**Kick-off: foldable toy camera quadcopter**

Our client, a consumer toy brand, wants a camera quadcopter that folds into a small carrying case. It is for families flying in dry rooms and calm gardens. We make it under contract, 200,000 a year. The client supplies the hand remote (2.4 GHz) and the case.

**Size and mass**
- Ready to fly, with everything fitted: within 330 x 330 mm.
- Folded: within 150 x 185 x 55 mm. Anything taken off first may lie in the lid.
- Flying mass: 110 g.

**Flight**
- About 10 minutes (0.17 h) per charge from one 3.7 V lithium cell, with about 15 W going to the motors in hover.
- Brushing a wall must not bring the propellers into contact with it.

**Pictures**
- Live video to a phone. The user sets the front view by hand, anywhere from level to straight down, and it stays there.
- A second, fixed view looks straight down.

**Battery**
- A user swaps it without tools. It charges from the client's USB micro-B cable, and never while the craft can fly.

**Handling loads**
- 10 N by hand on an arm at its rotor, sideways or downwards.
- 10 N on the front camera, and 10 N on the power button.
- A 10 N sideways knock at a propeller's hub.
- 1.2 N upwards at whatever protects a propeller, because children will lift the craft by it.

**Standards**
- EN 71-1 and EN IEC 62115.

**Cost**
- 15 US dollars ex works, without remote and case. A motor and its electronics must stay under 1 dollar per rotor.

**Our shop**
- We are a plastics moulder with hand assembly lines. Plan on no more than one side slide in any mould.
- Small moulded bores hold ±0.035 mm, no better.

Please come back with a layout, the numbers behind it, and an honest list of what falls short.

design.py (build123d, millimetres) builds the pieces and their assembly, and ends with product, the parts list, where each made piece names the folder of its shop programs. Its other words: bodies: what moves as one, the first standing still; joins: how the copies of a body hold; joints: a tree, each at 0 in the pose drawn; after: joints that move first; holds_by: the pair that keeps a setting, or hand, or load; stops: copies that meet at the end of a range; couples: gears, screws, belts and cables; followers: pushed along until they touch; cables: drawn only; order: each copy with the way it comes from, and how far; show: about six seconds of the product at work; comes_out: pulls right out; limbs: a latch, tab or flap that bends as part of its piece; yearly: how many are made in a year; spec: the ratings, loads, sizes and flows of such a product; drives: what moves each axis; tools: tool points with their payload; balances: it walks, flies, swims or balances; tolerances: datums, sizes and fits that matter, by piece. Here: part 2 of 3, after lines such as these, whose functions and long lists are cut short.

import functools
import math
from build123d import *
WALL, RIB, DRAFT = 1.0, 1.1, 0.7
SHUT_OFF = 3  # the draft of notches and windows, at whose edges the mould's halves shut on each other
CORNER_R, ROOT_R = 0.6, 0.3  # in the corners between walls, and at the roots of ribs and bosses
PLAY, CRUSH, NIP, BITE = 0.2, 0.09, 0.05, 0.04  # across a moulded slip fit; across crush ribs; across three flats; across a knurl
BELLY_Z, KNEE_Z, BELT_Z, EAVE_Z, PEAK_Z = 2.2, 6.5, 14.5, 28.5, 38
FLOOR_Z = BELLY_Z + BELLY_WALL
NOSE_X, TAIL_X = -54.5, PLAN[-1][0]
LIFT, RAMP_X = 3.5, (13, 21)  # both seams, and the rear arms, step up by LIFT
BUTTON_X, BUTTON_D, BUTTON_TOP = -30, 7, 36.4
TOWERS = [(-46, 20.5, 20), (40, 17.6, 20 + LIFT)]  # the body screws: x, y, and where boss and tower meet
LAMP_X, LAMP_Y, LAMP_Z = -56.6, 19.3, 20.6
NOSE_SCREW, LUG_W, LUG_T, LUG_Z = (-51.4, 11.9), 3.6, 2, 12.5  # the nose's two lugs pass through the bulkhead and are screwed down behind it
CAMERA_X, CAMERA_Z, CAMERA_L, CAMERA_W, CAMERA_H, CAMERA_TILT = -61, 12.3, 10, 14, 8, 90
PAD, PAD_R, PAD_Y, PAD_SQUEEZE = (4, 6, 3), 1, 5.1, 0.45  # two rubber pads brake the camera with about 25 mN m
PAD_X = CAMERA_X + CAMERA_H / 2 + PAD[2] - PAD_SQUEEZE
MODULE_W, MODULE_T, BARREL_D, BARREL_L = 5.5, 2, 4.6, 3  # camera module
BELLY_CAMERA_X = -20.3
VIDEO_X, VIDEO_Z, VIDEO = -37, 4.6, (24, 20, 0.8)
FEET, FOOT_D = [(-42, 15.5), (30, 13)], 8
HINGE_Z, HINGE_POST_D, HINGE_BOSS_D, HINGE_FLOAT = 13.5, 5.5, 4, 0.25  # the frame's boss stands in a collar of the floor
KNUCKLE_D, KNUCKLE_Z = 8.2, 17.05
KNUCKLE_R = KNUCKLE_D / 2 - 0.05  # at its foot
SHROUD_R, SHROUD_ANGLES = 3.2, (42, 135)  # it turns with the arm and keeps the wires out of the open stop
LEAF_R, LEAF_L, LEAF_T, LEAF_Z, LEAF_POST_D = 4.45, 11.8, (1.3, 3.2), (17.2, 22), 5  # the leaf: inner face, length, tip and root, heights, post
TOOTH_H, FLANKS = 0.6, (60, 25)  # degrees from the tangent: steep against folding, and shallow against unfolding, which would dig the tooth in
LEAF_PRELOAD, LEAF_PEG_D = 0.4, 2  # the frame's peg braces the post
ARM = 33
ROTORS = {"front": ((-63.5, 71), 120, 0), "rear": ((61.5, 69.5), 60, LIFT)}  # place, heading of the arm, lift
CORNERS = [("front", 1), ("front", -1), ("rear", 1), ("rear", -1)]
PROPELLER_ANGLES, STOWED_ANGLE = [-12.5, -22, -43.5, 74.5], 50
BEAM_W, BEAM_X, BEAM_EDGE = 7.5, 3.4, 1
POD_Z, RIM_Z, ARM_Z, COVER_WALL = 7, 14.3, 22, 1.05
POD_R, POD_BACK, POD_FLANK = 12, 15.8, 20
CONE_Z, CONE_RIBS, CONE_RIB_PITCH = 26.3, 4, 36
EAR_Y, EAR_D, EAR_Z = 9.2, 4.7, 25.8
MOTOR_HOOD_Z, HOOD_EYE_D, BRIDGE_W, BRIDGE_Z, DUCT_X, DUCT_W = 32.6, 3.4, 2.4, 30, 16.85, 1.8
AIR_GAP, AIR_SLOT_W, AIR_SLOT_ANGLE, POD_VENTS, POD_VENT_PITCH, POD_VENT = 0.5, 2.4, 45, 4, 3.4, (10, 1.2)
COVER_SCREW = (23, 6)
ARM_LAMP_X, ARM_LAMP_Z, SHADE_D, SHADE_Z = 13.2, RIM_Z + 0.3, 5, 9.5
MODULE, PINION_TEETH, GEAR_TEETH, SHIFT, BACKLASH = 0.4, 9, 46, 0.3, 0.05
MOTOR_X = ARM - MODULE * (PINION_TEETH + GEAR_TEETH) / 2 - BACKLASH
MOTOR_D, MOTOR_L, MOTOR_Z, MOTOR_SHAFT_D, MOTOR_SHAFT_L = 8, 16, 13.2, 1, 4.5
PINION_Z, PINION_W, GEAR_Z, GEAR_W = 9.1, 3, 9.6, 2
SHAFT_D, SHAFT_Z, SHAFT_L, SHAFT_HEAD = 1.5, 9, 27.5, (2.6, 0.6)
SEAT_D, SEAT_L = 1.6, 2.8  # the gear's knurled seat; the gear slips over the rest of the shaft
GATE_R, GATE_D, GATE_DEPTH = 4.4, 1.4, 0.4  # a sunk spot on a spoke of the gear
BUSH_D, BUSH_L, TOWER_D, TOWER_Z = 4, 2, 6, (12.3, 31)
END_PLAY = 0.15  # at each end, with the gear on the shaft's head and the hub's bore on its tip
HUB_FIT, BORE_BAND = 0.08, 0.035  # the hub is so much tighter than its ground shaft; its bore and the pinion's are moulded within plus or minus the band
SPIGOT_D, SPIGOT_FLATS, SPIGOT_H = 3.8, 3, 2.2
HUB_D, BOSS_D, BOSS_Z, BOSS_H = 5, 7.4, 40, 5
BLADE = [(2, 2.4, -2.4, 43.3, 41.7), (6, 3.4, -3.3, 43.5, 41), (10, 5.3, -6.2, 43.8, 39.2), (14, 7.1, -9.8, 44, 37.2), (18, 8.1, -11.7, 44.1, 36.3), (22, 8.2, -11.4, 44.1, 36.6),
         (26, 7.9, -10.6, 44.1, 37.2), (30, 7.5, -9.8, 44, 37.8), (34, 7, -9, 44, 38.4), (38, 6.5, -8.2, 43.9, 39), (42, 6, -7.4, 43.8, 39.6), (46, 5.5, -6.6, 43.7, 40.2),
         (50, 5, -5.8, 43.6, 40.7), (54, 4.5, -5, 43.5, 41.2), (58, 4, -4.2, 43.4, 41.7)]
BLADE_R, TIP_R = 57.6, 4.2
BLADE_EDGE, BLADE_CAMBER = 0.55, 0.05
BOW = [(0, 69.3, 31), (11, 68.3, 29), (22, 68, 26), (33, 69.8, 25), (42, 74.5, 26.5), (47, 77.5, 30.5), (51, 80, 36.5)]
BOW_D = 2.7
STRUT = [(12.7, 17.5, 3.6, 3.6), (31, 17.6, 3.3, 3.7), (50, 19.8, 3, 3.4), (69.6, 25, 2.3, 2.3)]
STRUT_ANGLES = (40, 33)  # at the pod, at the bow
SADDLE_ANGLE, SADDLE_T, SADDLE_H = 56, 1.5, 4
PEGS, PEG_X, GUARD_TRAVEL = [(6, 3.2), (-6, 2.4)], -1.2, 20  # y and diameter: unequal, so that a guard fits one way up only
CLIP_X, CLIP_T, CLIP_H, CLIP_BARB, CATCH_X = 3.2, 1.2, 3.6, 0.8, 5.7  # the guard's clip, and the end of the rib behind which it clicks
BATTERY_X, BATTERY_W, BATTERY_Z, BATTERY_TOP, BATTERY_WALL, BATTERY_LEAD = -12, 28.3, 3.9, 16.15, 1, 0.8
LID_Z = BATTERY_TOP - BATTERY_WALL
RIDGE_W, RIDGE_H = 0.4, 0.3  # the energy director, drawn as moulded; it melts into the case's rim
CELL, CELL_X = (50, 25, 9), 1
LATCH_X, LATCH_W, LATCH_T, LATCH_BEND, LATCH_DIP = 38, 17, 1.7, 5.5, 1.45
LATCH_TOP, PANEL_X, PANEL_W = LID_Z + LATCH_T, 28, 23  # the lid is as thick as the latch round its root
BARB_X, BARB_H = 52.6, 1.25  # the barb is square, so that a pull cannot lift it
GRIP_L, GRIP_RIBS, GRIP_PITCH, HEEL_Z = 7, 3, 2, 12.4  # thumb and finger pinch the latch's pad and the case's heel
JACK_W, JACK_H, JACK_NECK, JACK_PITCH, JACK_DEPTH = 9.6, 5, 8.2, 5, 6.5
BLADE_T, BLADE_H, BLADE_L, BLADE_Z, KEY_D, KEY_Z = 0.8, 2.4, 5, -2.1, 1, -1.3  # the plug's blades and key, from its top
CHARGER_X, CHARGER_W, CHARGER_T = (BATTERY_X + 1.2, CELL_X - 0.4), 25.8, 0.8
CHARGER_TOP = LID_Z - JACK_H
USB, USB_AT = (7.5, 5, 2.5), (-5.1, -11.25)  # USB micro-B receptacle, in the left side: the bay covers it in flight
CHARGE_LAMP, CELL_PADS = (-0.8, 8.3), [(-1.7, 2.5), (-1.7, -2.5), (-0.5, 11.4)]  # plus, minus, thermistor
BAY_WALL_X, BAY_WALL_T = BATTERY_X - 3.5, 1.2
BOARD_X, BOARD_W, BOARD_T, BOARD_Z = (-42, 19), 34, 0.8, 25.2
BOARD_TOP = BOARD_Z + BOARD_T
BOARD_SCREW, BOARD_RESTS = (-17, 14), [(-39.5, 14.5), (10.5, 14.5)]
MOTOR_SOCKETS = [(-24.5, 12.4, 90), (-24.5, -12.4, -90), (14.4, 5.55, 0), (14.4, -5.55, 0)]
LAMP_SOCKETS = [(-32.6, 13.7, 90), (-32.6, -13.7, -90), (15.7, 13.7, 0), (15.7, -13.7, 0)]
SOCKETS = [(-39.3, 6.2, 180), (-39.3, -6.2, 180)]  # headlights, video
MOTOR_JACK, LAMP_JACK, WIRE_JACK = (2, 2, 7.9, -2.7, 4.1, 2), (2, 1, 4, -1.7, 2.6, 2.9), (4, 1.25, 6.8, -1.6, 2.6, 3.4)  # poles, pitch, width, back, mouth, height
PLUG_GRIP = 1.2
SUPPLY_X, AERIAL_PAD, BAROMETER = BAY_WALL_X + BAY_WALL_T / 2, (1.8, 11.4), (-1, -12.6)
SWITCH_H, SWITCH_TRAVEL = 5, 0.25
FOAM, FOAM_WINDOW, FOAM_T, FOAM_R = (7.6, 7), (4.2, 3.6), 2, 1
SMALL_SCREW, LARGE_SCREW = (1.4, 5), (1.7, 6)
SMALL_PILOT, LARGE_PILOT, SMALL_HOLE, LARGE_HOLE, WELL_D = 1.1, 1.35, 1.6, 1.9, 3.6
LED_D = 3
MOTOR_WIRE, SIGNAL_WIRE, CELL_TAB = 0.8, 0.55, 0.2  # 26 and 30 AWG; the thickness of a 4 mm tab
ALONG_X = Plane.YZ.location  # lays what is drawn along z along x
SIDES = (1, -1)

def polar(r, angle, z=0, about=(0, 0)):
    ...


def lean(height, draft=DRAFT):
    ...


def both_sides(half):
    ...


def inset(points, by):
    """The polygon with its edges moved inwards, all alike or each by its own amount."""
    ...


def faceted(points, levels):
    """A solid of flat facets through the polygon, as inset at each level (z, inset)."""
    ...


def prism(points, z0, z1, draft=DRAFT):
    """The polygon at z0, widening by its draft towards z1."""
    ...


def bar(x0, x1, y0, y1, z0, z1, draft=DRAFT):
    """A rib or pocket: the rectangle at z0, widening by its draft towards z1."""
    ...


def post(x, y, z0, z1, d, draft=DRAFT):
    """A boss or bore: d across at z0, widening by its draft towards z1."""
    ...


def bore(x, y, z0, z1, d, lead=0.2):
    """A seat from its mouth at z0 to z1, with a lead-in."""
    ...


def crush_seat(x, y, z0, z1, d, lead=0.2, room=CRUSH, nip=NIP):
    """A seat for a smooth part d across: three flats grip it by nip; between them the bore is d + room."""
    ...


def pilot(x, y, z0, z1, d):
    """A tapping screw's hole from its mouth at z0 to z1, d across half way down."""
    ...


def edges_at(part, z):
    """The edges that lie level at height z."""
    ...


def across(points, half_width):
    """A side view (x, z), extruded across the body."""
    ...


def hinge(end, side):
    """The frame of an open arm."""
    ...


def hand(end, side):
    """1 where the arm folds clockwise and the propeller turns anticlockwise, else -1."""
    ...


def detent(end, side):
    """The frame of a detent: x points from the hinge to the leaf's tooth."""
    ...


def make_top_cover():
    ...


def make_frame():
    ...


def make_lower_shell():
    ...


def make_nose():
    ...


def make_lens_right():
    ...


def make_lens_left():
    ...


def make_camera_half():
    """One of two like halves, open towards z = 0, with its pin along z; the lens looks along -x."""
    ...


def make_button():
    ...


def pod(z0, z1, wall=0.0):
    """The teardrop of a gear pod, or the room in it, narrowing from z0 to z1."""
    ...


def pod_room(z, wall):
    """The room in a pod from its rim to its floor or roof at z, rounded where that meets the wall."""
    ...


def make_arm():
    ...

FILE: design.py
def make_gear_cover():
    """For the arms that fold clockwise."""
    with BuildPart() as cover:
        add(pod(RIM_Z, POD_Z))
        fillet(cover.faces().sort_by(Axis.Z)[0].edges(), 0.8)
        with BuildSketch(Plane.XY.offset(RIM_Z)):  # the arm's floor, and its eye round the hinge post
            Rectangle(POD_BACK + 0.5, BEAM_W, align=(Align.MIN, Align.CENTER))
            Circle(KNUCKLE_D / 2 + 0.05)
        extrude(amount=-COVER_WALL)
        spigot_half = BEAM_W / 2 - WALL - 0.1  # a low spigot locates the floor in the channel
        add(bar(BEAM_X + 0.3, POD_BACK + 0.5, -spigot_half, spigot_half, ARM_LAMP_Z, RIM_Z))
        with BuildSketch(Plane.XZ.rotated((0, 0, SHROUD_ANGLES[0]))):  # the wires' shroud
            top, outer = KNUCKLE_Z - 0.05, KNUCKLE_D / 2 + 0.03
            Polygon((SHROUD_R - 0.05, RIM_Z - 0.1), (outer, RIM_Z - 0.1), (outer - lean(top - RIM_Z), top), (SHROUD_R, top), align=None)
        revolve(axis=Axis.Z, revolution_arc=SHROUD_ANGLES[1] - SHROUD_ANGLES[0])
        add([post(ARM_LAMP_X, 0, SHADE_Z, RIM_Z - 0.5, SHADE_D), bar(ARM_LAMP_X, POD_BACK + 0.6, -1.6, 1.6, SHADE_Z + 0.2, RIM_Z - 0.5)])  # the lamp's shade
        add([post(0, 0, RIM_Z - 2, RIM_Z + 1, HINGE_POST_D + 0.3, 0), post(ARM_LAMP_X, 0, RIM_Z + 1, POD_Z, LED_D + PLAY / 2),
             bar(ARM_LAMP_X - 0.6, ARM_LAMP_X + 0.6, -SHADE_D, SHADE_D, SHADE_Z + 1.6, POD_Z)], mode=Mode.SUBTRACT)
        add(pod_room(POD_Z + WALL, COVER_WALL), mode=Mode.SUBTRACT)
        with Locations((ARM, 0)), PolarLocations(0, 3, -60, 120, endpoint=True):  # ribs that centre it in the arm
            add(bar(POD_R - 2.2, POD_R - WALL - 0.1, -0.55, 0.55, RIM_Z + 0.7, POD_Z + 0.5) + bar(POD_R - 1.5, POD_R - 0.6, -0.5, 0.5, RIM_Z - 0.2, POD_Z + 0.6))
        add([post(COVER_SCREW[0], side * COVER_SCREW[1], POD_Z - 1, POD_Z + WALL + 0.1, SMALL_HOLE, 0) for side in SIDES], mode=Mode.SUBTRACT)
        with BuildSketch(Plane.XY.offset(POD_Z)):  # the way out for the motor's air
            with Locations((ARM, 0)), GridLocations(POD_VENT_PITCH, 0, POD_VENTS, 1):
                SlotOverall(*POD_VENT, rotation=90)
        extrude(amount=WALL + 0.1, mode=Mode.SUBTRACT)
    return cover.part


def make_gear_cover_b():
    """For the arms that fold anticlockwise."""
    with BuildPart() as cover:
        add(mirror(make_gear_cover(), about=Plane.XZ, mode=Mode.PRIVATE))
    return cover.part


def cap_skin(wall=0.0):
    """The cone and motor hood of a pod cap, or the room under cone and hood."""
    plate, top, hood_d = ARM_Z + WALL, MOTOR_HOOD_Z - 1.1 * wall, MOTOR_D + 2 * (AIR_GAP + WALL) - 0.1
    with BuildPart() as body:
        with BuildSketch(Plane.XZ):
            Polygon((ARM, ARM_Z - 1), (ARM + POD_R - 1.2, ARM_Z - 1), (ARM + POD_R - 1.2, plate + 0.6 - 1.1 * wall), (ARM + 4, CONE_Z - 1.1 * wall), (ARM, CONE_Z - 1.1 * wall), align=None)
        revolve(axis=Axis((ARM, 0, 0), (0, 0, 1)))
        if wall:
            add(post(ARM, 0, CONE_Z, ARM_Z - 2, 2 * (POD_R - 1.4 - wall), 0), mode=Mode.INTERSECT)
        add(post(MOTOR_X, 0, top - 0.8 + wall / 2, ARM_Z - 1, hood_d - 2 * wall) + post(MOTOR_X, 0, top, top - 0.8 + wall / 2, hood_d - 1.6 - wall, 45))
        add(bar(DUCT_X - 0.8 + wall, MOTOR_X, -DUCT_W / 2 - WALL + wall, DUCT_W / 2 + WALL - wall, top, ARM_Z - 1))
    return body.part


def hood_windows():
    windows = [bar(2.9, 7, -1.1, 1.1, MOTOR_HOOD_Z - 4.5, MOTOR_HOOD_Z + 1, SHUT_OFF).moved(Location((MOTOR_X, 0, 0), (0, 0, angle))) for angle in (-115, -45, 45, 115)]
    return [*windows, post(MOTOR_X, 0, MOTOR_HOOD_Z - 2, MOTOR_HOOD_Z + 1, HOOD_EYE_D)]


def make_pod_cap():
    with BuildPart() as cap:
        add(pod(ARM_Z, ARM_Z + WALL, lean(ARM_Z - RIM_Z)))
        add(cap_skin())
        add([post(ARM, side * EAR_Y, EAR_Z, ARM_Z, EAR_D) for side in SIDES])
        with BuildPart(mode=Mode.PRIVATE) as rib:
            add(across([(3.5, ARM_Z), (3.5, CONE_Z + 0.5), (4.5, CONE_Z + 0.5), (POD_R - 1.4, ARM_Z + WALL + 1.5), (POD_R - 1.4, ARM_Z)], 3))
            add(prism([(3, -0.5), (POD_R, -1.7), (POD_R, 1.7), (3, 0.5)], CONE_Z + 1, ARM_Z, 0), mode=Mode.INTERSECT)
        spread = (CONE_RIBS - 1) * CONE_RIB_PITCH
        with Locations((ARM, 0)), PolarLocations(0, CONE_RIBS, -spread / 2, spread, endpoint=True):
            add(rib.part)
        add(post(ARM, 0, CONE_Z + 0.9, ARM_Z, TOWER_D + 2.3))
        add(bar(MOTOR_X + 4, ARM - 2, -BRIDGE_W / 2, BRIDGE_W / 2, BRIDGE_Z, ARM_Z + WALL))  # the web from hood to tower
        add(cap_skin(WALL) - [post(ARM, side * EAR_Y, EAR_Z, ARM_Z - 2, EAR_D - 0.1, 0) for side in SIDES], mode=Mode.SUBTRACT)
        add(bar(0, 50, -15, 15, ARM_Z - 2, ARM_Z, 0), mode=Mode.SUBTRACT)
        for side in SIDES:  # pads that keep the motor from lifting
            add(bar(MOTOR_X + 0.1, MOTOR_X + 0.1 + WALL, side * 2.6, side * 4.9, MOTOR_Z + MOTOR_L + 0.3, MOTOR_HOOD_Z - 0.5))
            add([post(ARM, side * EAR_Y, ARM_Z + WALL, EAR_Z + 1, 2.85), post(ARM, side * EAR_Y, ARM_Z - 1, EAR_Z, SMALL_HOLE, 0)], mode=Mode.SUBTRACT)
        add([post(ARM, 0, BRIDGE_Z + 0.1, ARM_Z - 1, TOWER_D + 0.2), *hood_windows()], mode=Mode.SUBTRACT)
    return cap.part


def gear_outline(teeth, shift, addendum):
    """Involute teeth of 20 degrees; the first points along x."""
    pitch, angle = MODULE * teeth / 2, math.radians(20)
    base, tip, root = pitch * math.cos(angle), pitch + MODULE * (addendum + shift), pitch - MODULE * (1.25 - shift)
    involute = lambda a: math.tan(a) - a
    half = lambda r: math.degrees((math.pi / 2 + 2 * shift * math.tan(angle) - 0.05) / teeth + involute(angle) - involute(math.acos(min(base / r, 1))))
    start = max(base, root + 0.1)
    radii = (start, (start + tip) / 2, tip)
    with BuildSketch() as outline:
        with BuildLine():
            for k in range(teeth):
                at = lambda r, side, k=k: polar(r, 360 * k / teeth + side * half(r))[:2]
                Line(at(root, -1), at(start, -1))
                ThreePointArc(*(at(r, -1) for r in radii))
                Line(at(tip, -1), at(tip, 1))
                ThreePointArc(*(at(r, 1) for r in reversed(radii)))
                Polyline(at(start, 1), at(root, 1), at(root, -1, k + 1))
        make_face()
    return outline.sketch


def make_pinion():
    with BuildPart() as pinion:
        extrude(gear_outline(PINION_TEETH, SHIFT, 0.85), amount=PINION_W)
        add(crush_seat(0, 0, PINION_W, 0, MOTOR_SHAFT_D, 0.15, -0.02, CRUSH), mode=Mode.SUBTRACT)  # the motor's shaft is smooth, so the bore is tight between its flats too
    return pinion.part


def make_spur_gear():
    rim, hub, spokes = 7.4, 3.8, 6
    with BuildPart() as gear:
        extrude(gear_outline(GEAR_TEETH, -SHIFT, 1), amount=GEAR_W)
        with BuildSketch():
            Circle(rim)
            with PolarLocations(0, spokes):
                Rectangle(rim + 1, 1.2, align=(Align.MIN, Align.CENTER), mode=Mode.SUBTRACT)
            Circle(hub / 2 + 0.2, mode=Mode.SUBTRACT)
            with PolarLocations(GATE_R, 2):  # the gate's pad, and its like for balance
                Circle(GATE_D / 2 + 0.5, mode=Mode.SUBTRACT)
        extrude(amount=GEAR_W, mode=Mode.SUBTRACT)
        low, high = SHAFT_Z - GEAR_Z, TOWER_Z[0] - END_PLAY - GEAR_Z
        add(post(0, 0, low, high, hub, 0))
        add(bore(0, 0, low, high, SEAT_D - BITE, 0.15), mode=Mode.SUBTRACT)
        with PolarLocations(GATE_R, 2):
            add(post(0, 0, GEAR_W - GATE_DEPTH, GEAR_W + 0.1, GATE_D, 10), mode=Mode.SUBTRACT)
    return gear.part


def make_rotor_shaft():  # hardened; knurled under gear and hub, then ground above the gear's seat, so that the upper knurl passes the bushes
    with BuildPart() as shaft:
        Cylinder(SHAFT_D / 2, SHAFT_L, align=(Align.CENTER, Align.CENTER, Align.MIN))
        chamfer(shaft.faces().sort_by(Axis.Z)[-1].edges(), 0.2)
        Cylinder(SEAT_D / 2, SEAT_L, align=(Align.CENTER, Align.CENTER, Align.MIN))
        Cylinder(SHAFT_HEAD[0] / 2, SHAFT_HEAD[1], align=(Align.CENTER, Align.CENTER, Align.MAX))
        chamfer(shaft.faces().sort_by(Axis.Z)[0].edges(), 0.2)
    return shaft.part


def spigot(play=0.0):
    """The two flats by which the hub drives the propeller, so that its screw carries no torque."""
    with BuildPart() as flats:
        with BuildSketch(Plane.XY.offset(BOSS_Z)):
            Circle((SPIGOT_D + play) / 2)
            Rectangle(SPIGOT_D + 1, SPIGOT_FLATS + play, mode=Mode.INTERSECT)
        extrude(amount=SPIGOT_H)
    return flats.part


def make_propeller_hub():
    foot = TOWER_Z[1] + END_PLAY
    with BuildPart() as hub:
        add(spigot())
        chamfer(hub.faces().sort_by(Axis.Z)[-1].edges(), 0.2)
        add(post(0, 0, foot, BOSS_Z, HUB_D - 0.2))
        add(bore(0, 0, foot, SHAFT_Z + SHAFT_L, SHAFT_D - HUB_FIT), mode=Mode.SUBTRACT)  # it bottoms on the shaft, whose knurl is ground flush here
        add(pilot(0, 0, BOSS_Z + SPIGOT_H, BOSS_Z + SPIGOT_H + WALL - SMALL_SCREW[1] - 0.6, SMALL_PILOT), mode=Mode.SUBTRACT)
    return hub.part


def blade_section(r, lead, trail, z_lead, z_trail):
    """A cambered section at radius r: its two edges, its middle, and its thickness there."""
    chord = math.hypot(lead - trail, z_lead - z_trail)
    middle = (r, (lead + trail) / 2, (z_lead + z_trail) / 2 + BLADE_CAMBER * chord)
    return Vector(r, lead, z_lead), Vector(middle), Vector(r, trail, z_trail), 0.8 + 1.2 * math.exp(-r / 12)


def make_propeller_a():
    """Turns anticlockwise, seen from above."""
    with BuildPart() as blade:
        for row in BLADE:
            lead, middle, trail, thick = blade_section(*row)
            flat = lambda p, up: (p.Y, p.Z + up / 2)
            with BuildSketch(Plane.YZ.offset(row[0])):
                with BuildLine():
                    back = ThreePointArc(flat(lead, BLADE_EDGE), flat(middle, thick), flat(trail, BLADE_EDGE))
                    face = ThreePointArc(flat(trail, -BLADE_EDGE), flat(middle, -thick), flat(lead, -BLADE_EDGE))
                    Line(back @ 1, face @ 0)
                    Line(face @ 1, back @ 0)
                make_face()
        loft()
        with BuildSketch(Plane.XY.offset(BOSS_Z - 6)):  # the rounded tip
            with BuildLine():
                FilletPolyline((0, 20), (BLADE_R - 12, 20), (BLADE_R - 6, 6), (BLADE_R + 0.4, 3), (BLADE_R - 0.2, -4), (BLADE_R - 7, -6.8), (BLADE_R - 12, -20), (0, -20), radius=TIP_R)
                Line((0, -20), (0, 20))
            make_face()
        extrude(amount=12, mode=Mode.INTERSECT)
    with BuildPart() as propeller:
        add([post(0, 0, z, BOSS_Z + BOSS_H / 2, BOSS_D - 0.1, 1) for z in (BOSS_Z, BOSS_Z + BOSS_H)])
        fillet(propeller.faces().sort_by(Axis.Z)[-1].edges(), 0.4)
        with PolarLocations(0, 2):
            add(blade.part)
        add([spigot(PLAY), post(0, 0, BOSS_Z, BOSS_Z + BOSS_H, SMALL_HOLE, 0), post(0, 0, BOSS_Z + SPIGOT_H + WALL, BOSS_Z + BOSS_H + 1, 3.5)], mode=Mode.SUBTRACT)
    return propeller.part


def make_propeller_b():
    """Turns clockwise."""
    with BuildPart() as propeller:
        add(mirror(make_propeller_a(), about=Plane.XZ, mode=Mode.PRIVATE))
    return propeller.part


def guard_rods():
    """The centre lines of the bow and the struts, each with its widths and depths at even steps."""
    bow = [polar(r, -angle, z) for angle, r, z in BOW[:0:-1]] + [polar(r, angle, z) for angle, r, z in BOW]
    rods = [(Edge.make_spline([Vector(p) for p in bow]), [(BOW_D - less, BOW_D - less) for less in (0.9, 0.3, *[0] * 33, 0.3, 0.9)])]
    for side in SIDES:
        root, tip = (Vector(polar(row[0], side * angle)) for row, angle in zip((STRUT[0], STRUT[-1]), STRUT_ANGLES))
        line = [root + (tip - root) * ((r - STRUT[0][0]) / (STRUT[-1][0] - STRUT[0][0])) + Vector(0, 0, z) for r, z, _, _ in STRUT]
        sizes = [size for a, b in zip(STRUT, STRUT[1:]) for size in (a[2:], ((a[2] + b[2]) / 2, (a[3] + b[3]) / 2))] + [STRUT[-1][2:]]
        rods.append((Edge.make_spline(line), sizes))
    return rods


def make_guard():
    z = STRUT[0][1]
    with BuildPart() as guard:
        with BuildSketch(Plane.XZ.rotated((0, 0, -SADDLE_ANGLE))):
            r, slope = POD_R + 0.05, lean(SADDLE_H / 2, 1.5)
            Polygon((r, z), (r + slope, z - SADDLE_H / 2), (r + SADDLE_T - slope, z - SADDLE_H / 2), (r + SADDLE_T, z), (r + SADDLE_T - slope, z + SADDLE_H / 2), (r + slope, z + SADDLE_H / 2), align=None)
        revolve(axis=Axis.Z, revolution_arc=2 * SADDLE_ANGLE)
        for line, sizes in guard_rods():
            for k, (width, depth) in enumerate(sizes):
                t = k / (len(sizes) - 1)
                way = line % t
                level = Vector(way.X, way.Y, 0)
                with BuildSketch(Plane(line @ t, x_dir=(0, 0, 1), z_dir=level)):
                    Ellipse(depth / 2 / level.length, width / 2 + 0.01)
            loft()
        for y, d in PEGS:
            root = math.sqrt((POD_R + SADDLE_T) ** 2 - (abs(y) + d / 2) ** 2)
            add((post(y, z, PEG_X + 0.5, root + 0.2, d, 0) + post(y, z, PEG_X, PEG_X + 0.5, d - 1, 45)).moved(ALONG_X))
        with BuildSketch(Plane.XY.offset(z)):  # the clip: 30 degrees on, 55 off with about 6 N
            half, crest = CLIP_T / 2, CLIP_T / 2 + CLIP_BARB
            heel = CATCH_X - CLIP_BARB / math.tan(math.radians(55))
            Polygon((POD_R + 0.5, half), (CATCH_X, half), (heel, crest), (heel - 0.2, crest), (CLIP_X, 0.4), (CLIP_X, -half), (POD_R + 0.5, -half), align=None)
        extrude(amount=CLIP_H / 2, both=True, taper=DRAFT)
    return guard.part


def battery_outline():
    """The plan of case and lid, with a lead-in at both front corners."""
    return both_sides([(BATTERY_X, BATTERY_W / 2 - BATTERY_LEAD), (BATTERY_X + 2 * BATTERY_LEAD, BATTERY_W / 2), (TAIL_X, BATTERY_W / 2)])


def usb_notch(less=0.0):
    half = (USB[0] + 0.5) / 2 - less
    return bar(USB_AT[0] - half, USB_AT[0] + half, -BATTERY_W / 2 - 1, -BATTERY_W / 2 + 1.8, CHARGER_TOP - 0.2, LID_Z + 0.1, SHUT_OFF)


def battery_notches():
    """The socket sits in one and the USB receptacle in another; the latch dips into the third, whose floor stops it."""
    return [bar(BATTERY_X - 1, BATTERY_X + 2, -(JACK_NECK + PLAY) / 2, (JACK_NECK + PLAY) / 2, LID_Z - JACK_H + 0.8, LID_Z + 1, SHUT_OFF), usb_notch(),
            bar(TAIL_X - 2, TAIL_X + 1, -LATCH_W / 2 - 0.5, LATCH_W / 2 + 0.5, LID_Z - LATCH_DIP, LID_Z + 1, SHUT_OFF)]


def battery_heel(wall=0.0):
    """The grip under the latch's pad, or the room in it."""
    start = TAIL_X + 0.1 if wall else TAIL_X - BATTERY_WALL / 2
    return bar(start, TAIL_X + GRIP_L - wall, wall - LATCH_W / 2, LATCH_W / 2 - wall, BATTERY_Z + 0.6 + wall, HEEL_Z + wall)


def grip_ribs(z0, z1):
    return [bar(x - WALL / 2, x + WALL / 2, 1 - LATCH_W / 2, LATCH_W / 2 - 1, z0, z1, 10) for x in (TAIL_X + GRIP_L - 0.8 - k * GRIP_PITCH for k in range(GRIP_RIBS))]


def make_battery_case():  # its floor is closed, since the cell is soft
    slope = lean(LID_Z - BATTERY_Z)
    with BuildPart() as case:
        add(faceted(battery_outline(), [(BATTERY_Z, slope + 0.5), (BATTERY_Z + 0.5, slope), (LID_Z, 0)]))
        add([battery_heel(), *grip_ribs(BATTERY_Z + 0.1, BATTERY_Z + 0.8)])
        add([faceted(battery_outline(), [(BATTERY_Z + BATTERY_WALL, BATTERY_WALL + slope), (LID_Z, BATTERY_WALL)]), battery_heel(BATTERY_WALL)], mode=Mode.SUBTRACT)
        for side in SIDES:
            add(bar(BATTERY_X + 0.6, CHARGER_X[1] - ROOT_R, side * 6, side * (6 + WALL), CHARGER_TOP - CHARGER_T, BATTERY_Z + 0.5))
        corners = case.edges().filter_by_position(Axis.Z, BATTERY_Z + BATTERY_WALL - 0.1, HEEL_Z - 1) - edges_at(case, CHARGER_TOP - CHARGER_T)  # the board's seat stays flat
        fillet([edge for edge in corners if edge.is_interior], CORNER_R)
        add(battery_notches(), mode=Mode.SUBTRACT)
    return case.part


def make_battery_lid():
    half, inner = LATCH_W / 2, (BATTERY_W - PLAY) / 2 - BATTERY_WALL - 0.05
    with BuildPart() as lid:
        add(faceted(battery_outline(), [(LID_Z, 0), (BATTERY_TOP - 0.4, 0), (BATTERY_TOP, [0.4, 0, 0, 0, 0.4, 0.4])]))
        add(across([(PANEL_X, BATTERY_TOP), (PANEL_X + 3, LATCH_TOP), (LATCH_X + 4, LATCH_TOP), (LATCH_X + 7, BATTERY_TOP)], PANEL_W / 2))
        add(bar(LATCH_X, TAIL_X + GRIP_L, -half, half, LID_Z, LATCH_TOP, 0))
        with BuildSketch(Plane.XY.offset(LID_Z)):
            with Locations(*[(TAIL_X, side * (half + 0.5)) for side in SIDES]):
                SlotOverall(2 * (TAIL_X - LATCH_X), 1)
            with Locations(CHARGE_LAMP):
                Circle(0.6)
        extrude(amount=LATCH_T, mode=Mode.SUBTRACT)
        add(across([(BARB_X - 3.2, LATCH_TOP), (BARB_X - 0.5, LATCH_TOP + BARB_H), (BARB_X, LATCH_TOP + BARB_H), (BARB_X, LATCH_TOP)], half))
        add(grip_ribs(LATCH_TOP + 0.6, LATCH_TOP - 0.1))
        for side in SIDES:  # lips that locate it, and the ridges that weld it
            add(bar(BATTERY_X + 3, TAIL_X - BATTERY_WALL - CORNER_R, side * (inner - WALL), side * inner, LID_Z - 0.8, LID_Z, 0))
            y, start = side * (BATTERY_W - BATTERY_WALL) / 2, BATTERY_X + 2 if side > 0 else USB_AT[0] + USB[0] / 2 + 1
            with BuildSketch(Plane.YZ.offset(start)):
                Polygon((y - RIDGE_W / 2, LID_Z), (y, LID_Z - RIDGE_H), (y + RIDGE_W / 2, LID_Z), align=None)
            extrude(amount=TAIL_X - 0.5 - start)
        add(usb_notch(PLAY / 2) & prism(inset(battery_outline(), 0.1), CHARGER_TOP + USB[2] + 0.1, LID_Z + 0.1, 0))  # closes the notch above the receptacle
    return lid.part


def make_charge_board():
    with BuildPart() as board:
        with BuildSketch():
            with Locations((sum(CHARGER_X) / 2, 0)):
                Rectangle(CHARGER_X[1] - CHARGER_X[0], CHARGER_W)
            chamfer(vertices().group_by(Axis.X)[0], BATTERY_LEAD)
        extrude(amount=CHARGER_T)
    return board.part


def make_flight_board():
    with BuildPart() as board:
        with BuildSketch():
            with Locations((sum(BOARD_X) / 2, 0)):
                Rectangle(BOARD_X[1] - BOARD_X[0], BOARD_W)
            with Locations(*[(BOARD_SCREW[0], side * BOARD_SCREW[1]) for side in SIDES]):
                Circle(SMALL_HOLE / 2, mode=Mode.SUBTRACT)
        extrude(amount=BOARD_T)
    return board.part


def make_camera_pad():
    with BuildPart() as pad:
        with BuildSketch():
            RectangleRounded(*PAD[:2], PAD_R)
        extrude(amount=PAD[2])
    return pad.part


def make_foam_ring():  # adhesive on both faces; the barometer stands free in its window
    with BuildPart() as ring:
        with BuildSketch():
            RectangleRounded(*FOAM, FOAM_R)
            RectangleRounded(*FOAM_WINDOW, FOAM_R / 2, mode=Mode.SUBTRACT)
        extrude(amount=FOAM_T)
    return ring.part


def make_foam_pad():  # open cells and no adhesive: it lies on the ring, lets the air's pressure in and keeps the rotors' wash out
    with BuildPart() as foam:
        with BuildSketch():
            RectangleRounded(*FOAM, FOAM_R)
        extrude(amount=FOAM_T)
    return foam.part


def tapping_screw(d, length):
    with BuildPart() as screw:
        with BuildSketch(Plane.XZ):
            Polygon((0, -length), (0.1 * d, -length), (d / 2, 0.8 * d - length), (d / 2, 0), (0.95 * d, 0), (0.95 * d, 0.48 * d), (0.67 * d, 0.83 * d), (0, 0.83 * d), align=None)
        revolve(axis=Axis.Z)
        with BuildSketch(Plane.XY.offset(0.83 * d)):
            Rectangle(1.1 * d, 0.22 * d)
            Rectangle(0.22 * d, 1.1 * d)
        extrude(amount=-0.45 * d, mode=Mode.SUBTRACT)
    return screw.part


def make_small_screw():
    return tapping_screw(*SMALL_SCREW)


def make_large_screw():
    return tapping_screw(*LARGE_SCREW)


def make_motor_can():
    """Its front face lies on z = 0 and the shaft points down."""
    with BuildPart() as can:
        Cylinder(MOTOR_D / 2, MOTOR_L, align=(Align.CENTER, Align.CENTER, Align.MIN))
        fillet(can.faces().sort_by(Axis.Z)[0].edges(), 0.4)
        add(post(0, 0, 0, -0.5, 2.5, 0))
        add([post(0, 0, MOTOR_L - 0.4, MOTOR_L, MOTOR_D - 1, 0), post(0, 0, -1, MOTOR_L - 2, MOTOR_SHAFT_D + 0.06, 0)], mode=Mode.SUBTRACT)
    return can.part


def make_motor_shaft():
    with BuildPart() as shaft:
        add(post(0, 0, -MOTOR_SHAFT_L, MOTOR_L - 3, MOTOR_SHAFT_D, 0))
        chamfer(shaft.faces().sort_by(Axis.Z)[0].edges(), 0.1)
    return shaft.part


def make_bush():
    with BuildPart() as bush:
        Cylinder(BUSH_D / 2, BUSH_L, align=(Align.CENTER, Align.CENTER, Align.MIN))
        chamfer(bush.edges().filter_by(GeomType.CIRCLE), 0.15)
        Hole(SHAFT_D / 2 + 0.02)
    return bush.part


def make_lamp():
    """A 3 mm LED with cropped legs; the front of its flange lies on z = 0."""
    with BuildPart() as lamp:
        add(post(0, 0, 0, 4.2, LED_D, 0))
        fillet(lamp.faces().sort_by(Axis.Z)[-1].edges(), LED_D / 2 - 0.1)
        add(post(0, 0, 0, -1, LED_D + 0.8, 0))
        add([post(side * 1.27, 0, -1, -1.6, 0.5, 0) for side in SIDES])
    return lamp.part


def make_camera_module():
    """Its lens lies on z = 0 and looks up."""
    with BuildPart() as module:
        add([post(0, 0, 0, -BARREL_L, BARREL_D, 0), bar(-MODULE_W / 2, MODULE_W / 2, -MODULE_W / 2, MODULE_W / 2, -BARREL_L, -BARREL_L - MODULE_T, 0)])
        add(post(0, 0, -0.6, 0, 1.4, 50), mode=Mode.SUBTRACT)
    return module.part


def make_video_board():
    length, width, thick = VIDEO
    with BuildPart() as board:
        Box(length, width, thick, align=(Align.CENTER, Align.CENTER, Align.MIN))
        add(bar(-6, 6, -4, 8, thick, thick + 2, 0))  # shield can
        add([bar(side * 8, side * 11, -3, 3, thick, thick + 1.2, 0) for side in SIDES])  # ribbon sockets
    return board.part


def make_cell():
    with BuildPart() as cell:
        Box(*CELL, align=(Align.MIN, Align.CENTER, Align.MIN))
        fillet(cell.edges().filter_by(Axis.X), 2.5)
    return cell.part


def jack(back, front, wall):
    """A connector block from x = back to front, with a neck that drops into the notch of a wall (x0, x1); its top lies on z = 0."""
    with BuildPart() as block:
        add(bar(back, front, -JACK_W / 2, JACK_W / 2, -JACK_H, 0, 0))
        add(bar(*wall, -JACK_W, JACK_W, -JACK_H - 1, 1, 0) - bar(back, front, -JACK_NECK / 2, JACK_NECK / 2, 0.8 - JACK_H, 2, 0), mode=Mode.SUBTRACT)
    return block.part


def contact(y, x0, x1, wider=0.0, higher=0.0, draft=0):
    return bar(y - (BLADE_T + wider) / 2, y + (BLADE_T + wider) / 2, BLADE_Z - (BLADE_H + higher) / 2, BLADE_Z + (BLADE_H + higher) / 2, x0, x1, draft).moved(ALONG_X)


def make_battery_plug():
    """It hangs from the flight board on its legs, and comes down with it into the notch of the bay's wall."""
    face = BATTERY_X - 1
    with BuildPart() as plug:
        add(jack(BAY_WALL_X - 1.5, face, (BAY_WALL_X - 0.15, BAY_WALL_X + BAY_WALL_T)))
        add(bar(SUPPLY_X - 1.2, SUPPLY_X + 1.2, -JACK_NECK / 2, JACK_NECK / 2, 0, BOARD_Z - LID_Z, 0))
        for side in SIDES:
            add([contact(side * JACK_PITCH / 2, face, face + BLADE_L - 0.6), contact(side * JACK_PITCH / 2, face + BLADE_L - 0.6, face + BLADE_L, draft=-25)])
        add(post(0, KEY_Z, face, face + BLADE_L - 1, KEY_D, -3).moved(ALONG_X))
    return plug.part


def make_battery_socket():
    """Its funnels catch a blade that is 0.9 off; its sprung contacts are drawn shut on the blades"""
    face = BATTERY_X - 0.7
    with BuildPart() as socket:
        add(jack(face, BATTERY_X + JACK_DEPTH, (BATTERY_X - 0.1, BATTERY_X + BATTERY_WALL + 0.15)))
        for y in (-JACK_PITCH / 2, JACK_PITCH / 2):
            add([contact(y, face, face + BLADE_L + 0.5, 0.02, 1), contact(y, face + 1.2, face, 0.02, -0.2, 30)], mode=Mode.SUBTRACT)
        add(post(0, KEY_Z, face, face + BLADE_L, KEY_D + 0.9, 0).moved(ALONG_X), mode=Mode.SUBTRACT)
    return socket.part


def make_charge_socket():
    """USB micro-B receptacle: a mouth of 6.9 x 1.85 round its tongue, open towards +x."""
    (width, depth, height), mouth = USB, 2.75
    with BuildPart() as socket:
        add(bar(mouth - depth, mouth, -width / 2, width / 2, 0, height, 0))
        with BuildSketch(Plane.YZ.offset(mouth)):
            Polygon(*[(y, z + 0.3) for z, y in both_sides([(0, 2.7), (0.75, 3.45), (1.85, 3.45)])], align=None)
            with Locations((0, 1.55)):
                Rectangle(5, 0.6, mode=Mode.SUBTRACT)
        extrude(amount=3.5, dir=(-1, 0, 0), mode=Mode.SUBTRACT)
    return socket.part


def plug_nose(kind, play=0.0):
    """The keyed part of a wire plug, which enters its socket along -x."""
    _, _, width, back, mouth, height = kind
    half = width / 2 - 0.6 + play
    return bar(back + 1, mouth + 0.1, -half, half, 0.3 - play, height - 0.5 + play, 0) + bar(back + 1, mouth + 0.1, -0.5 - play, 0.5 + play, 1, height - 0.25 + play, 0)


def wire_socket(kind):
    poles, pitch, width, back, mouth, height = kind
    with BuildPart() as socket:
        add(bar(back, mouth, -width / 2, width / 2, 0, height, 0))
        add(bar(mouth - 2.2, mouth - 0.6, -width / 2 - 0.4, width / 2 + 0.4, 0, 0.25, 0))  # solder tabs
        add([bar(back - 1, back, y - pitch / 6, y + pitch / 6, 0, 0.25, 0) for y in ((k - (poles - 1) / 2) * pitch for k in range(poles))])
        add(plug_nose(kind, -0.01), mode=Mode.SUBTRACT)
    return socket.part


def wire_plug(kind):
    _, _, width, _, mouth, height = kind
    with BuildPart() as plug:
        add([plug_nose(kind), bar(mouth, mouth + PLUG_GRIP, 0.4 - width / 2, width / 2 - 0.4, 0.2, height - 0.1, 0)])
    return plug.part


def make_motor_socket():
    return wire_socket(MOTOR_JACK)


def make_motor_plug():
    return wire_plug(MOTOR_JACK)


def make_lamp_socket():
    return wire_socket(LAMP_JACK)


def make_lamp_plug():
    return wire_plug(LAMP_JACK)


def make_wire_socket():
    return wire_socket(WIRE_JACK)


def make_wire_plug():
    return wire_plug(WIRE_JACK)

def make_switch_body():
    with BuildPart() as body:
        add(bar(-3, 3, -3, 3, 0, 3.5, 0))
        add([bar(-4.5, 4.5, side * 1.9, side * 2.6, 0, 0.3, 0) for side in SIDES])
        add(post(0, 0, 2.7 - SWITCH_TRAVEL, 4, 3.6, 0), mode=Mode.SUBTRACT)
    return body.part


def make_switch_plunger():
    with BuildPart() as plunger:
        add(post(0, 0, 2.7, SWITCH_H, 3.5, 0))
        chamfer(plunger.faces().sort_by(Axis.Z)[-1].edges(), 0.15)
    return plunger.part


def make_barometer():
    with BuildPart() as chip:
        Box(2.5, 2, 0.95, align=(Align.CENTER, Align.CENTER, Align.MIN))
    return chip.part


def make_foot():
    with BuildPart() as foot:
        Cone(FOOT_D / 2 - 0.65, FOOT_D / 2, BELLY_Z, align=(Align.CENTER, Align.CENTER, Align.MAX))
    return foot.part


# Where the copies lie
NAMES = ["front right", "front left", "rear right", "rear left"]
ARMS = [hinge(*corner) for corner in CORNERS]
AXLES = [arm * Pos(ARM, 0, 0) for arm in ARMS]
SPINNERS = [Location(axle.position, (0, 0, angle)) for axle, angle in zip(AXLES, PROPELLER_ANGLES)]
MOTORS = [arm * Pos(MOTOR_X, 0, MOTOR_Z) for arm in ARMS]
MOTOR_PLUGS, LAMP_PLUGS, PLUGS = ([Location((x, y, BOARD_TOP), (0, 0, heading)) for x, y, heading in places] for places in (MOTOR_SOCKETS, LAMP_SOCKETS, SOCKETS))
HEADLIGHTS = [Location(Plane((LAMP_X, side * LAMP_Y, LAMP_Z), x_dir=(0, 0, 1), z_dir=(-1, 0, 0))) for side in SIDES]
CAMERA = Pos(CAMERA_X, 0, CAMERA_Z)
UPSIDE_DOWN = Rot(180, 0, 0)

if __name__ == "__main__":
    arm, gear_cover, gear_cover_b, pod_cap, guard = make_arm(), make_gear_cover(), make_gear_cover_b(), make_pod_cap(), make_guard()
    pinion, spur_gear, shaft, hub = make_pinion(), make_spur_gear(), make_rotor_shaft(), make_propeller_hub()
    propeller_a, propeller_b, camera_half, pad = make_propeller_a(), make_propeller_b(), make_camera_half(), make_camera_pad()
    can, motor_shaft, bush, lamp, module = make_motor_can(), make_motor_shaft(), make_bush(), make_lamp(), make_camera_module()
    small_screw, large_screw, socket, plug, foot = make_small_screw(), make_large_screw(), make_wire_socket(), make_wire_plug(), make_foot()
    motor_socket, motor_plug, lamp_socket, lamp_plug = make_motor_socket(), make_motor_plug(), make_lamp_socket(), make_lamp_plug()
    assembly = Compound(children=[
        Location() * make_lower_shell(),  # Lower shell-1
        Location() * make_frame(),  # Frame-1
        Location() * make_top_cover(),  # Top cover-1
        Location() * make_nose(),  # Nose-1
        Location() * make_lens_right(),  # Right lens-1
        Location() * make_lens_left(),  # Left lens-1
        *[place * lamp for place in HEADLIGHTS],  # White LED
        *[CAMERA * Rot(side * 90, 0, 0) * camera_half for side in SIDES],  # Camera half
        *[Location(Plane((PAD_X, -side * PAD_Y, CAMERA_Z), x_dir=(0, 1, 0), z_dir=(-1, 0, 0))) * pad for side in SIDES],  # Camera pad
        CAMERA * Pos(0.3 - CAMERA_L, 0, 0) * ALONG_X * UPSIDE_DOWN * module,  # Camera module-1
        Pos(BELLY_CAMERA_X, 0, FLOOR_Z) * UPSIDE_DOWN * module,  # Camera module-2
        Pos(VIDEO_X, 0, VIDEO_Z) * make_video_board(),  # Video board-1
        Pos(0, 0, BOARD_Z) * make_flight_board(),  # Flight board-1
        Pos(*BAROMETER, BOARD_TOP) * make_barometer(),  # Barometer-1
        Pos(*BAROMETER, BOARD_TOP) * make_foam_ring(),  # Barometer ring-1
        Pos(*BAROMETER, BOARD_TOP + FOAM_T) * make_foam_pad(),  # Barometer foam-1
        *[place * motor_socket for place in MOTOR_PLUGS],  # Motor socket
        *[place * motor_plug for place in MOTOR_PLUGS],  # Motor plug
        *[place * lamp_socket for place in LAMP_PLUGS],  # Lamp socket
        *[place * lamp_plug for place in LAMP_PLUGS],  # Lamp plug
        *[place * socket for place in PLUGS],  # Wire socket
        *[place * plug for place in PLUGS],  # Wire plug
        Pos(BUTTON_X, 0, BOARD_TOP) * make_switch_body(),  # Power switch-1
        Pos(BUTTON_X, 0, BOARD_TOP) * make_switch_plunger(),  # Switch plunger-1
        Pos(BUTTON_X, 0, 0) * make_button(),  # Power button-1
        Location() * make_battery_case(),  # Battery case-1
        Location() * make_battery_lid(),  # Battery lid-1
        Pos(CELL_X, 0, BATTERY_Z + BATTERY_WALL) * make_cell(),  # Cell-1
        Pos(0, 0, CHARGER_TOP - CHARGER_T) * make_charge_board(),  # Charge board-1
        Location((*USB_AT, CHARGER_TOP), (0, 0, -90)) * make_charge_socket(),  # Charge socket-1
        Pos(0, 0, LID_Z) * make_battery_socket(),  # Battery socket-1
        Pos(0, 0, LID_Z) * make_battery_plug(),  # Battery plug-1
        *[place * arm for place in ARMS],  # Arm
        *[ARMS[k] * gear_cover for k in (0, 3)],  # Gear cover
        *[ARMS[k] * gear_cover_b for k in (1, 2)],  # Gear cover B
        *[place * pod_cap for place in ARMS],  # Pod cap
        *[place * Pos(ARM_LAMP_X, 0, ARM_LAMP_Z) * UPSIDE_DOWN * Rot(0, 0, 90) * lamp for place in ARMS[:2]],  # Green LED
        *[place * Pos(ARM_LAMP_X, 0, ARM_LAMP_Z) * UPSIDE_DOWN * Rot(0, 0, 90) * lamp for place in ARMS[2:]],  # Blue LED
        *[place * can for place in MOTORS],  # Motor can
        *[place * motor_shaft for place in MOTORS],  # Motor shaft
        *[place * Pos(MOTOR_X, 0, PINION_Z) * pinion for place in ARMS],  # Pinion
        *[place * Pos(0, 0, GEAR_Z) * Rot(0, 0, 180 / GEAR_TEETH) * spur_gear for place in AXLES],  # Spur gear
        *[place * Pos(0, 0, SHAFT_Z) * shaft for place in AXLES],  # Rotor shaft
        *[place * Pos(0, 0, TOWER_Z[0]) * bush for place in AXLES],  # Lower bush
        *[place * Pos(0, 0, TOWER_Z[1] - BUSH_L) * bush for place in AXLES],  # Upper bush
        *[place * hub for place in SPINNERS],  # Propeller hub
        *[SPINNERS[k] * propeller_a for k in (0, 3)],  # Propeller A
        *[SPINNERS[k] * propeller_b for k in (1, 2)],  # Propeller B
        *[place * guard for place in AXLES],  # Guard
        *[place * Pos(0, 0, BOSS_Z + SPIGOT_H + WALL) * small_screw for place in SPINNERS],  # Propeller screw
        *[place * Pos(0, side * EAR_Y, ARM_Z + WALL) * small_screw for place in AXLES for side in SIDES],  # Cap screw
        *[place * Pos(COVER_SCREW[0], side * COVER_SCREW[1], POD_Z) * UPSIDE_DOWN * small_screw for place in ARMS for side in SIDES],  # Cover screw
        *[Pos(BOARD_SCREW[0], side * BOARD_SCREW[1], BOARD_TOP) * small_screw for side in SIDES],  # Board screw
        *[place * Pos(0, 0, HINGE_Z - WALL) * UPSIDE_DOWN * large_screw for place in ARMS],  # Hinge screw
        *[Pos(x, side * y, z - WALL) * UPSIDE_DOWN * large_screw for x, y, z in TOWERS for side in SIDES],  # Body screw
        *[Pos(NOSE_SCREW[0], side * NOSE_SCREW[1], LUG_Z + LUG_T) * small_screw for side in SIDES],  # Nose screw
        *[Pos(x, side * y, BELLY_Z) * foot for x, y in FEET for side in SIDES],  # Foot
    ])


def spot(place, *point):
    """A point of a placed piece, in the product's frame."""
    return [round(v, 2) for v in (place * Pos(*point)).position]


def lead(d, colour, *stretches):
    """A wire through the points of each (body, points); at each point it heads between its neighbours."""
    points = [(body, Vector(*p)) for body, stretch in stretches for p in stretch]
    steps = [(b - a).normalized() for (_, a), (_, b) in zip(points, points[1:])]
    ways = [steps[0], *((a + b).normalized() for a, b in zip(steps, steps[1:])), steps[-1]]
    return {"d": d, "finish": colour + " plastic", "through": [[body, [round(v, 2) for v in p], [round(v, 3) for v in way]] for (body, p), way in zip(points, ways)]}


def pole(place, kind, n):
    """The way up through the deck and into pole n of a plug."""
    poles, pitch, _, _, mouth, height = kind
    back, y, z = mouth + PLUG_GRIP, (n - (poles - 1) / 2) * pitch, height / 2
    return [spot(place, back + x, y, h) for x, h in ((3.4, -3.6), (3.4, z - 2.7), (2.6, z - 0.8), (0.7, z), (0, z))]


def arm_leads(k):
    """The motor's pair and the lamp's: along the channel, between hinge boss and shroud, through a slack loop and to their plugs.

    Folding winds 6.5 mm more round the boss; the loop has over 10 to give.
    """
    place, s, (end, side) = ARMS[k], hand(*CORNERS[k]), CORNERS[k]
    # Seen from its shaft's end, a motor with white and black leads turns anticlockwise and one with red and blue clockwise; white and red are plus.
    # It stands shaft down and drives through one mesh, so its rotor turns the same way seen from above
    colours = (["white", "black"] if s > 0 else ["red", "blue"]) + ["red", "black"]
    leads = []
    for n, colour in enumerate(colours):
        d = MOTOR_WIRE if n < 2 else SIGNAL_WIRE
        w, z = (d / 2 + 0.01) * (1 if n % 2 else -1), RIM_Z + (0.5, 1.35, 2.1, 2.1)[n]
        r, top = (HINGE_BOSS_D / 2 + SHROUD_R) / 2 + w * (n > 1), MOTOR_Z + MOTOR_L
        if n < 2:
            start = [(22.3, w, top - 0.4), (21.6, w, top + 1.2), (19.9, w, top + 1.85), (18.2, w, top + 1.2), (17.5, w, top - 0.4), (17.5, w, 21.8), (16.8, w, 20), (14.8, w, 19.4), (11.5, w, 19.3), (8.6, w, z + 1.7), (6, 0.3 + w, z + 0.4)]
            rise = pole(MOTOR_PLUGS[k], MOTOR_JACK, n)
        else:
            y = 1.27 * math.copysign(1, w)
            start = [(ARM_LAMP_X, y, ARM_LAMP_Z + 1.6), (ARM_LAMP_X, y, ARM_LAMP_Z + 1.8), (ARM_LAMP_X - 0.8, y, ARM_LAMP_Z + 3.2), (ARM_LAMP_X - 2.6, y, ARM_LAMP_Z + 3.5), (8.2, y, z + 1.4), (6, 0.4 + w, z + 0.6)]
            rise = pole(LAMP_PLUGS[k], LAMP_JACK, n - 2)
        on_arm = [*start, (3.6, r - 1.9, z + 0.3), *(polar(r, angle, z) for angle in (45, 80, 115))]
        in_stub = [(-2.7, r - 1.5, z), (-5.2, 1.1 + w, z), (-8, 2.2 + w, z), (-10.6, 4.5 + w, z + 0.3), (-13, 5.3 + w, z + 2.3), (-15.6, 4.8 + w, z + 4), (-18.4, 3.4 + w, z + 3.2), (-20.3, 1.6 + w, z + 1.8)]
        x, y, _ = rise[0]
        if end == "front":
            loop = [(-37.6, side * (20.5 + w), z - 1), (-36, side * (17.5 + w), z - 4.6), ((x - 36) / 2 + 1, side * (17 + w), z - 6), (x, side * 20, z - 3.6), *rise]
        else:
            loop = [(33.8, side * (17.5 + w), z + LIFT + 3), (34.4, side * (11.5 + w), z + LIFT + 5), (32.5, side * (5 + w), z + LIFT + 7.4), (28, (y + side * 4) / 2, z + LIFT + 8.4), (x + 1, y, rise[-1][2]), *rise[-2:]]
        local = lambda points: [spot(place, u, s * v, h) for u, v, h in points]
        leads.append(lead(d, colour, ("arm " + NAMES[k], local(on_arm)), ("body", [*local(in_stub), *loop])))
    return leads


def headlight_leads():
    leads = []
    for n in range(4):
        side, z = 1 if n < 2 else -1, LAMP_Z + (1.27 if n % 2 else -1.27)
        rise = pole(PLUGS[0], WIRE_JACK, n)
        x, y, _ = rise[0]
        way = [(LAMP_X + 1.6, side * LAMP_Y, z), (LAMP_X + 2.4, side * LAMP_Y, z), (-51.9, side * (LAMP_Y - 1), z - 0.2), (-51, side * (LAMP_Y - 4), 19.2 + 0.7 * (n % 2)), (-50.4, y + side * 3, 19 + 0.7 * (n % 2)), (x - 1.5, y + side * 0.4, 19.8)]
        leads.append(lead(SIGNAL_WIRE, "black" if n % 2 else "white", ("body", [*way, *rise])))
    return leads


def video_leads():
    top, rises = VIDEO_Z + VIDEO[2], [pole(PLUGS[1], WIRE_JACK, n) for n in range(4)]
    return [lead(SIGNAL_WIRE, colour, ("body", [(*rise[0][:2], top), (*rise[0][:2], top + 8), *rise])) for rise, colour in zip(rises, ("red", "black", "yellow", "green"))]


def cell_leads():
    """The cell's three flat tabs, soldered to the charge board: plus, minus and thermistor."""
    return [lead(CELL_TAB, colour, ("battery", [(start, y, CHARGER_TOP + CELL_TAB / 2) for start in (CELL_X, x)])) for (x, y), colour in zip(CELL_PADS, ("red", "black", "yellow"))]


def copies(name, numbers):
    return [f"{name}-{n}" for n in numbers]


def pair(name, n):
    return copies(name, (2 * n - 1, 2 * n))


def put(names, way=(0, 0, 1), travel=40):
    return {"put": [names] if isinstance(names, str) else names, "from": list(way), "travel": travel}


def moulded(folder, material="ABS", finish="#161617 plastic"):
    return {"folder": folder, "material": material, "finish": finish}


def screw(size):
    return {"bought": "TAPPING {}x{}".format(*size), "finish": "blackened steel"}


def connector(name, grams):
    return {"bought": name, "material": "PA6", "finish": "white plastic", "grams": grams}


def led(colour):
    return {"bought": f"LED 3 mm {colour}, 20 mA, legs cropped", "material": "epoxy", "finish": f"{colour} plastic", "grams": 0.08}


UP, DOWN, AFT, FORE = [0, 0, 1], [0, 0, -1], [1, 0, 0], [-1, 0, 0]
ALL = (1, 2, 3, 4)
PROPELLERS = ["Propeller A-1", "Propeller B-1", "Propeller B-2", "Propeller A-2"]
GEAR_COVERS = ["Gear cover-1", "Gear cover B-1", "Gear cover B-2", "Gear cover-2"]
ARM_LEDS = ["Green LED-1", "Green LED-2", "Blue LED-1", "Blue LED-2"]
OUTWARDS = [polar(1, side * ROTORS[end][1]) for end, side in CORNERS]
RATIO = GEAR_TEETH / PINION_TEETH
MOTOR = {"bought": "coreless motor 8 x 16, shaft 1, 3.7 V, 50000 rpm, 1.4 A", "material": "steel, nickel plated", "finish": "nickel"}
SWITCH = {"bought": "tactile switch 6 x 6 x 5, surface mount, 1.6 N", "material": "PA6", "finish": "black plastic"}
BUSH = {"bought": "sintered bronze bush 1.5 x 4 x 2", "material": "sintered bronze, oil-soaked", "finish": "bronze", "grams": 0.14}
BATTERY = ["Battery case-1", "Battery lid-1", "Cell-1", "Charge board-1", "Charge socket-1", "Battery socket-1"]
LEADS = [(kind, n, heading) for kind, places in (("Motor", MOTOR_SOCKETS), ("Lamp", LAMP_SOCKETS), ("Wire", SOCKETS)) for n, (_, _, heading) in enumerate(places, 1)]
EACH = list(zip(range(4), ALL, NAMES))
GUARDS_OFF = {f"guard {name}": GUARD_TRAVEL for name in NAMES}


def detent_limb(k):
    """The leaf that clicks into an arm's knuckle; it bends away from the hinge."""
    place, s, root = detent(*CORNERS[k]), hand(*CORNERS[k]), LEAF_L - 1
    plan = [(KNUCKLE_R - TOOTH_H - LEAF_PRELOAD - 0.2, -1.3), (LEAF_R + LEAF_T[0] + 0.3, -1.3), (LEAF_R - 0.1, root), (LEAF_R + LEAF_T[1], root)]
    corners = [spot(place, x, s * y, z) for x, y in plan for z in (LEAF_Z[0] - 0.1, LEAF_Z[1] + 0.1)]
    return {"name": f"detent {NAMES[k]}", "of": "Lower shell-1", "box": [list(map(pick, *corners)) for pick in (min, max)],
            "at": spot(place, LEAF_R + 1, s * root, sum(LEAF_Z) / 2), "axis": [0, 0, s], "range": [0, 6]}


def clip_limb(k):
    """The clip that holds a guard in its pod."""
    z, root = STRUT[0][1], POD_R - 0.3
    return {"name": f"clip {NAMES[k]}", "of": f"Guard-{k + 1}", "box": [[CLIP_X - 0.2, -2, z - CLIP_H], [root, 2, z + CLIP_H]], "at": spot(AXLES[k], root, 0, z), "axis": UP, "range": [0, 6.5]}


def parallel(heading, more=0):
    """The turns that lay all propellers along one heading, so that they pass each other."""
    return {f"rotor {name}": more + hand(*CORNERS[k]) * (heading - PROPELLER_ANGLES[k]) for k, _, name in EACH}


def stowed(fold):
    return {**parallel(STOWED_ANGLE, 1440 + fold), **{f"fold {name}": fold for name in NAMES}}


def arm_steps(n):
    """The motor's plug goes first, down through the split sleeve. The hub is pressed on while an anvil can still bear on the shaft's head."""
    return [{"group": f"drive {n}", "steps": [{"put": [f"Motor can-{n}", f"Motor shaft-{n}"]}, put(f"Pinion-{n}", DOWN, 10)]},
            {"group": f"spindle {n}", "steps": [{"put": [f"Rotor shaft-{n}"]}, put(f"Spur gear-{n}", UP, 32)]},
            {"group": f"floor {n}", "steps": [{"put": [GEAR_COVERS[n - 1]]}, put(ARM_LEDS[n - 1], UP, 12)]},
            {"group": f"arm {n}", "steps": [{"put": [f"Arm-{n}"]}, put(f"Lower bush-{n}", DOWN, 12), put(f"Upper bush-{n}", UP, 8), put(f"@drive {n}", UP, 28), put(f"@spindle {n}", DOWN, 35),
                                            put(f"Propeller hub-{n}", UP, 10), put(f"@floor {n}", DOWN, 15), put(pair("Cover screw", n), DOWN, 10), put(f"Pod cap-{n}", UP, 25), put(pair("Cap screw", n), UP, 22)]}]


product = {
    "name": "Folding toy camera quadcopter",
    "yearly": 200000,
    "balances": True,
    "pieces": {
        "Lower shell": moulded("lower_shell"), "Frame": moulded("frame"), "Top cover": moulded("top_cover"), "Nose": moulded("nose"),
        "Right lens": moulded("lens_right", "PC", "clear"), "Left lens": moulded("lens_left", "PC", "clear"),
        "Camera half": moulded("camera_half"), "Camera pad": {"folder": "camera_pad", "material": "rubber EPDM", "finish": "black rubber"}, "Power button": moulded("button"),
        "Battery case": moulded("battery_case"), "Battery lid": moulded("battery_lid"),
        "Arm": moulded("arm"), "Gear cover": moulded("gear_cover"), "Gear cover B": moulded("gear_cover_b"), "Pod cap": moulded("pod_cap"),
        "Pinion": moulded("pinion", "PA6", "white plastic"), "Spur gear": moulded("spur_gear", "acetal (POM)", "white plastic"),
        "Rotor shaft": {"folder": "rotor_shaft", "material": "bolt steel 23MnB4", "finish": "nickel"},
        "Propeller hub": moulded("propeller_hub", "PA6"),
        "Propeller A": moulded("propeller_a", "PP"), "Propeller B": moulded("propeller_b", "PP"), "Guard": moulded("guard", "PP"),
        "Flight board": {"folder": "flight_board", "material": "FR4", "finish": "green plastic"},
        "Barometer": {"bought": "pressure sensor BMP280, 2.5 x 2 x 0.95, 3 V", "material": "stainless steel", "finish": "steel", "grams": 0.01},
        "Barometer ring": {"folder": "foam_ring", "material": "foam", "finish": "black foam"}, "Barometer foam": {"folder": "foam_pad", "material": "foam", "finish": "black foam"},
        "Charge board": {"folder": "charge_board", "material": "FR4", "finish": "green plastic"},
        "Charge socket": {"bought": "USB micro-B receptacle, 5 V 1.8 A, for a board", "material": "stainless steel", "finish": "steel", "grams": 0.2},
        "Motor can": {**MOTOR, "grams": 3.2}, "Motor shaft": {**MOTOR, "material": "stainless steel", "finish": "steel", "grams": 0.15},
        "Lower bush": BUSH, "Upper bush": BUSH,
        "White LED": led("white"), "Green LED": led("green"), "Blue LED": led("blue"),
        "Camera module": {"bought": "CMOS camera module 5.5 x 5.5 x 5 with lens and ribbon", "material": "PC", "finish": "dark grey plastic", "grams": 0.3},
        "Video board": {"bought": "Wi-Fi video module 24 x 20 for two cameras, 3.7 V 0.7 W, with wire aerial", "material": "FR4", "finish": "blue plastic", "grams": 1.8},
        "Cell": {"bought": "lithium polymer cell 902550, 3.7 V, 1 Ah, 25 A, with protection board, thermistor and three solder tabs", "material": "cell in aluminium foil", "finish": "aluminium", "grams": 19.5},
        "Battery plug": connector("keyed blade battery plug, 2 poles, 5 mm pitch, 20 A, right angle, on raised legs for a board", 0.8),
        "Battery socket": connector("keyed blade battery socket, 2 poles, 5 mm pitch, 20 A, for a board", 0.5),
        "Motor socket": connector("locking board socket, 2 poles, 2 mm pitch, 2 mm high, side entry, 6.5 A", 0.15), "Motor plug": connector("keyed locking crimp plug, 2 poles, 2 mm pitch, 6.5 A", 0.08),
        "Lamp socket": connector("board socket, 2 poles, 1 mm pitch, side entry, 1 A", 0.05), "Lamp plug": connector("keyed crimp plug, 2 poles, 1 mm pitch, 1 A", 0.02),
        "Wire socket": connector("board socket, 4 poles, 1.25 mm pitch, side entry, 1 A", 0.1), "Wire plug": connector("keyed crimp plug, 4 poles, 1.25 mm pitch, 1 A", 0.06),
        "Power switch": {**SWITCH, "grams": 0.25}, "Switch plunger": {**SWITCH, "grams": 0.03},
        **{name + " screw": screw(SMALL_SCREW) for name in ("Propeller", "Cap", "Cover", "Board", "Nose")},
        **{name + " screw": screw(LARGE_SCREW) for name in ("Hinge", "Body")},
        "Foot": {"bought": "FOOT 8x2.2", "finish": "black rubber"},
    },
    "tolerances": {name: {"features": [{"at": [0, 0, z], "size": [-BORE_BAND, BORE_BAND]}]} for name, z in (("Propeller hub", (TOWER_Z[1] + SHAFT_Z + SHAFT_L) / 2), ("Pinion", PINION_W / 2))},
    "bodies": {
        "body": ["Lower shell-1"],
        **{f"arm {name}": [f"{piece}-{n}" for piece in ("Arm", "Pod cap", "Motor can", "Lower bush", "Upper bush")] + [GEAR_COVERS[k], ARM_LEDS[k], *pair("Cap screw", n), *pair("Cover screw", n)] for k, n, name in EACH},
        **{f"rotor {name}": [f"{piece}-{n}" for piece in ("Rotor shaft", "Spur gear", "Propeller hub", "Propeller screw")] + [PROPELLERS[k]] for k, n, name in EACH},
        **{f"armature {name}": [f"Motor shaft-{n}", f"Pinion-{n}"] for k, n, name in EACH},
        **{f"guard {name}": [f"Guard-{n}"] for k, n, name in EACH},
        "camera": ["Camera half-1", "Camera half-2", "Camera module-1"],
        "battery": BATTERY,
        "button": ["Power button-1", "Switch plunger-1"],
    },
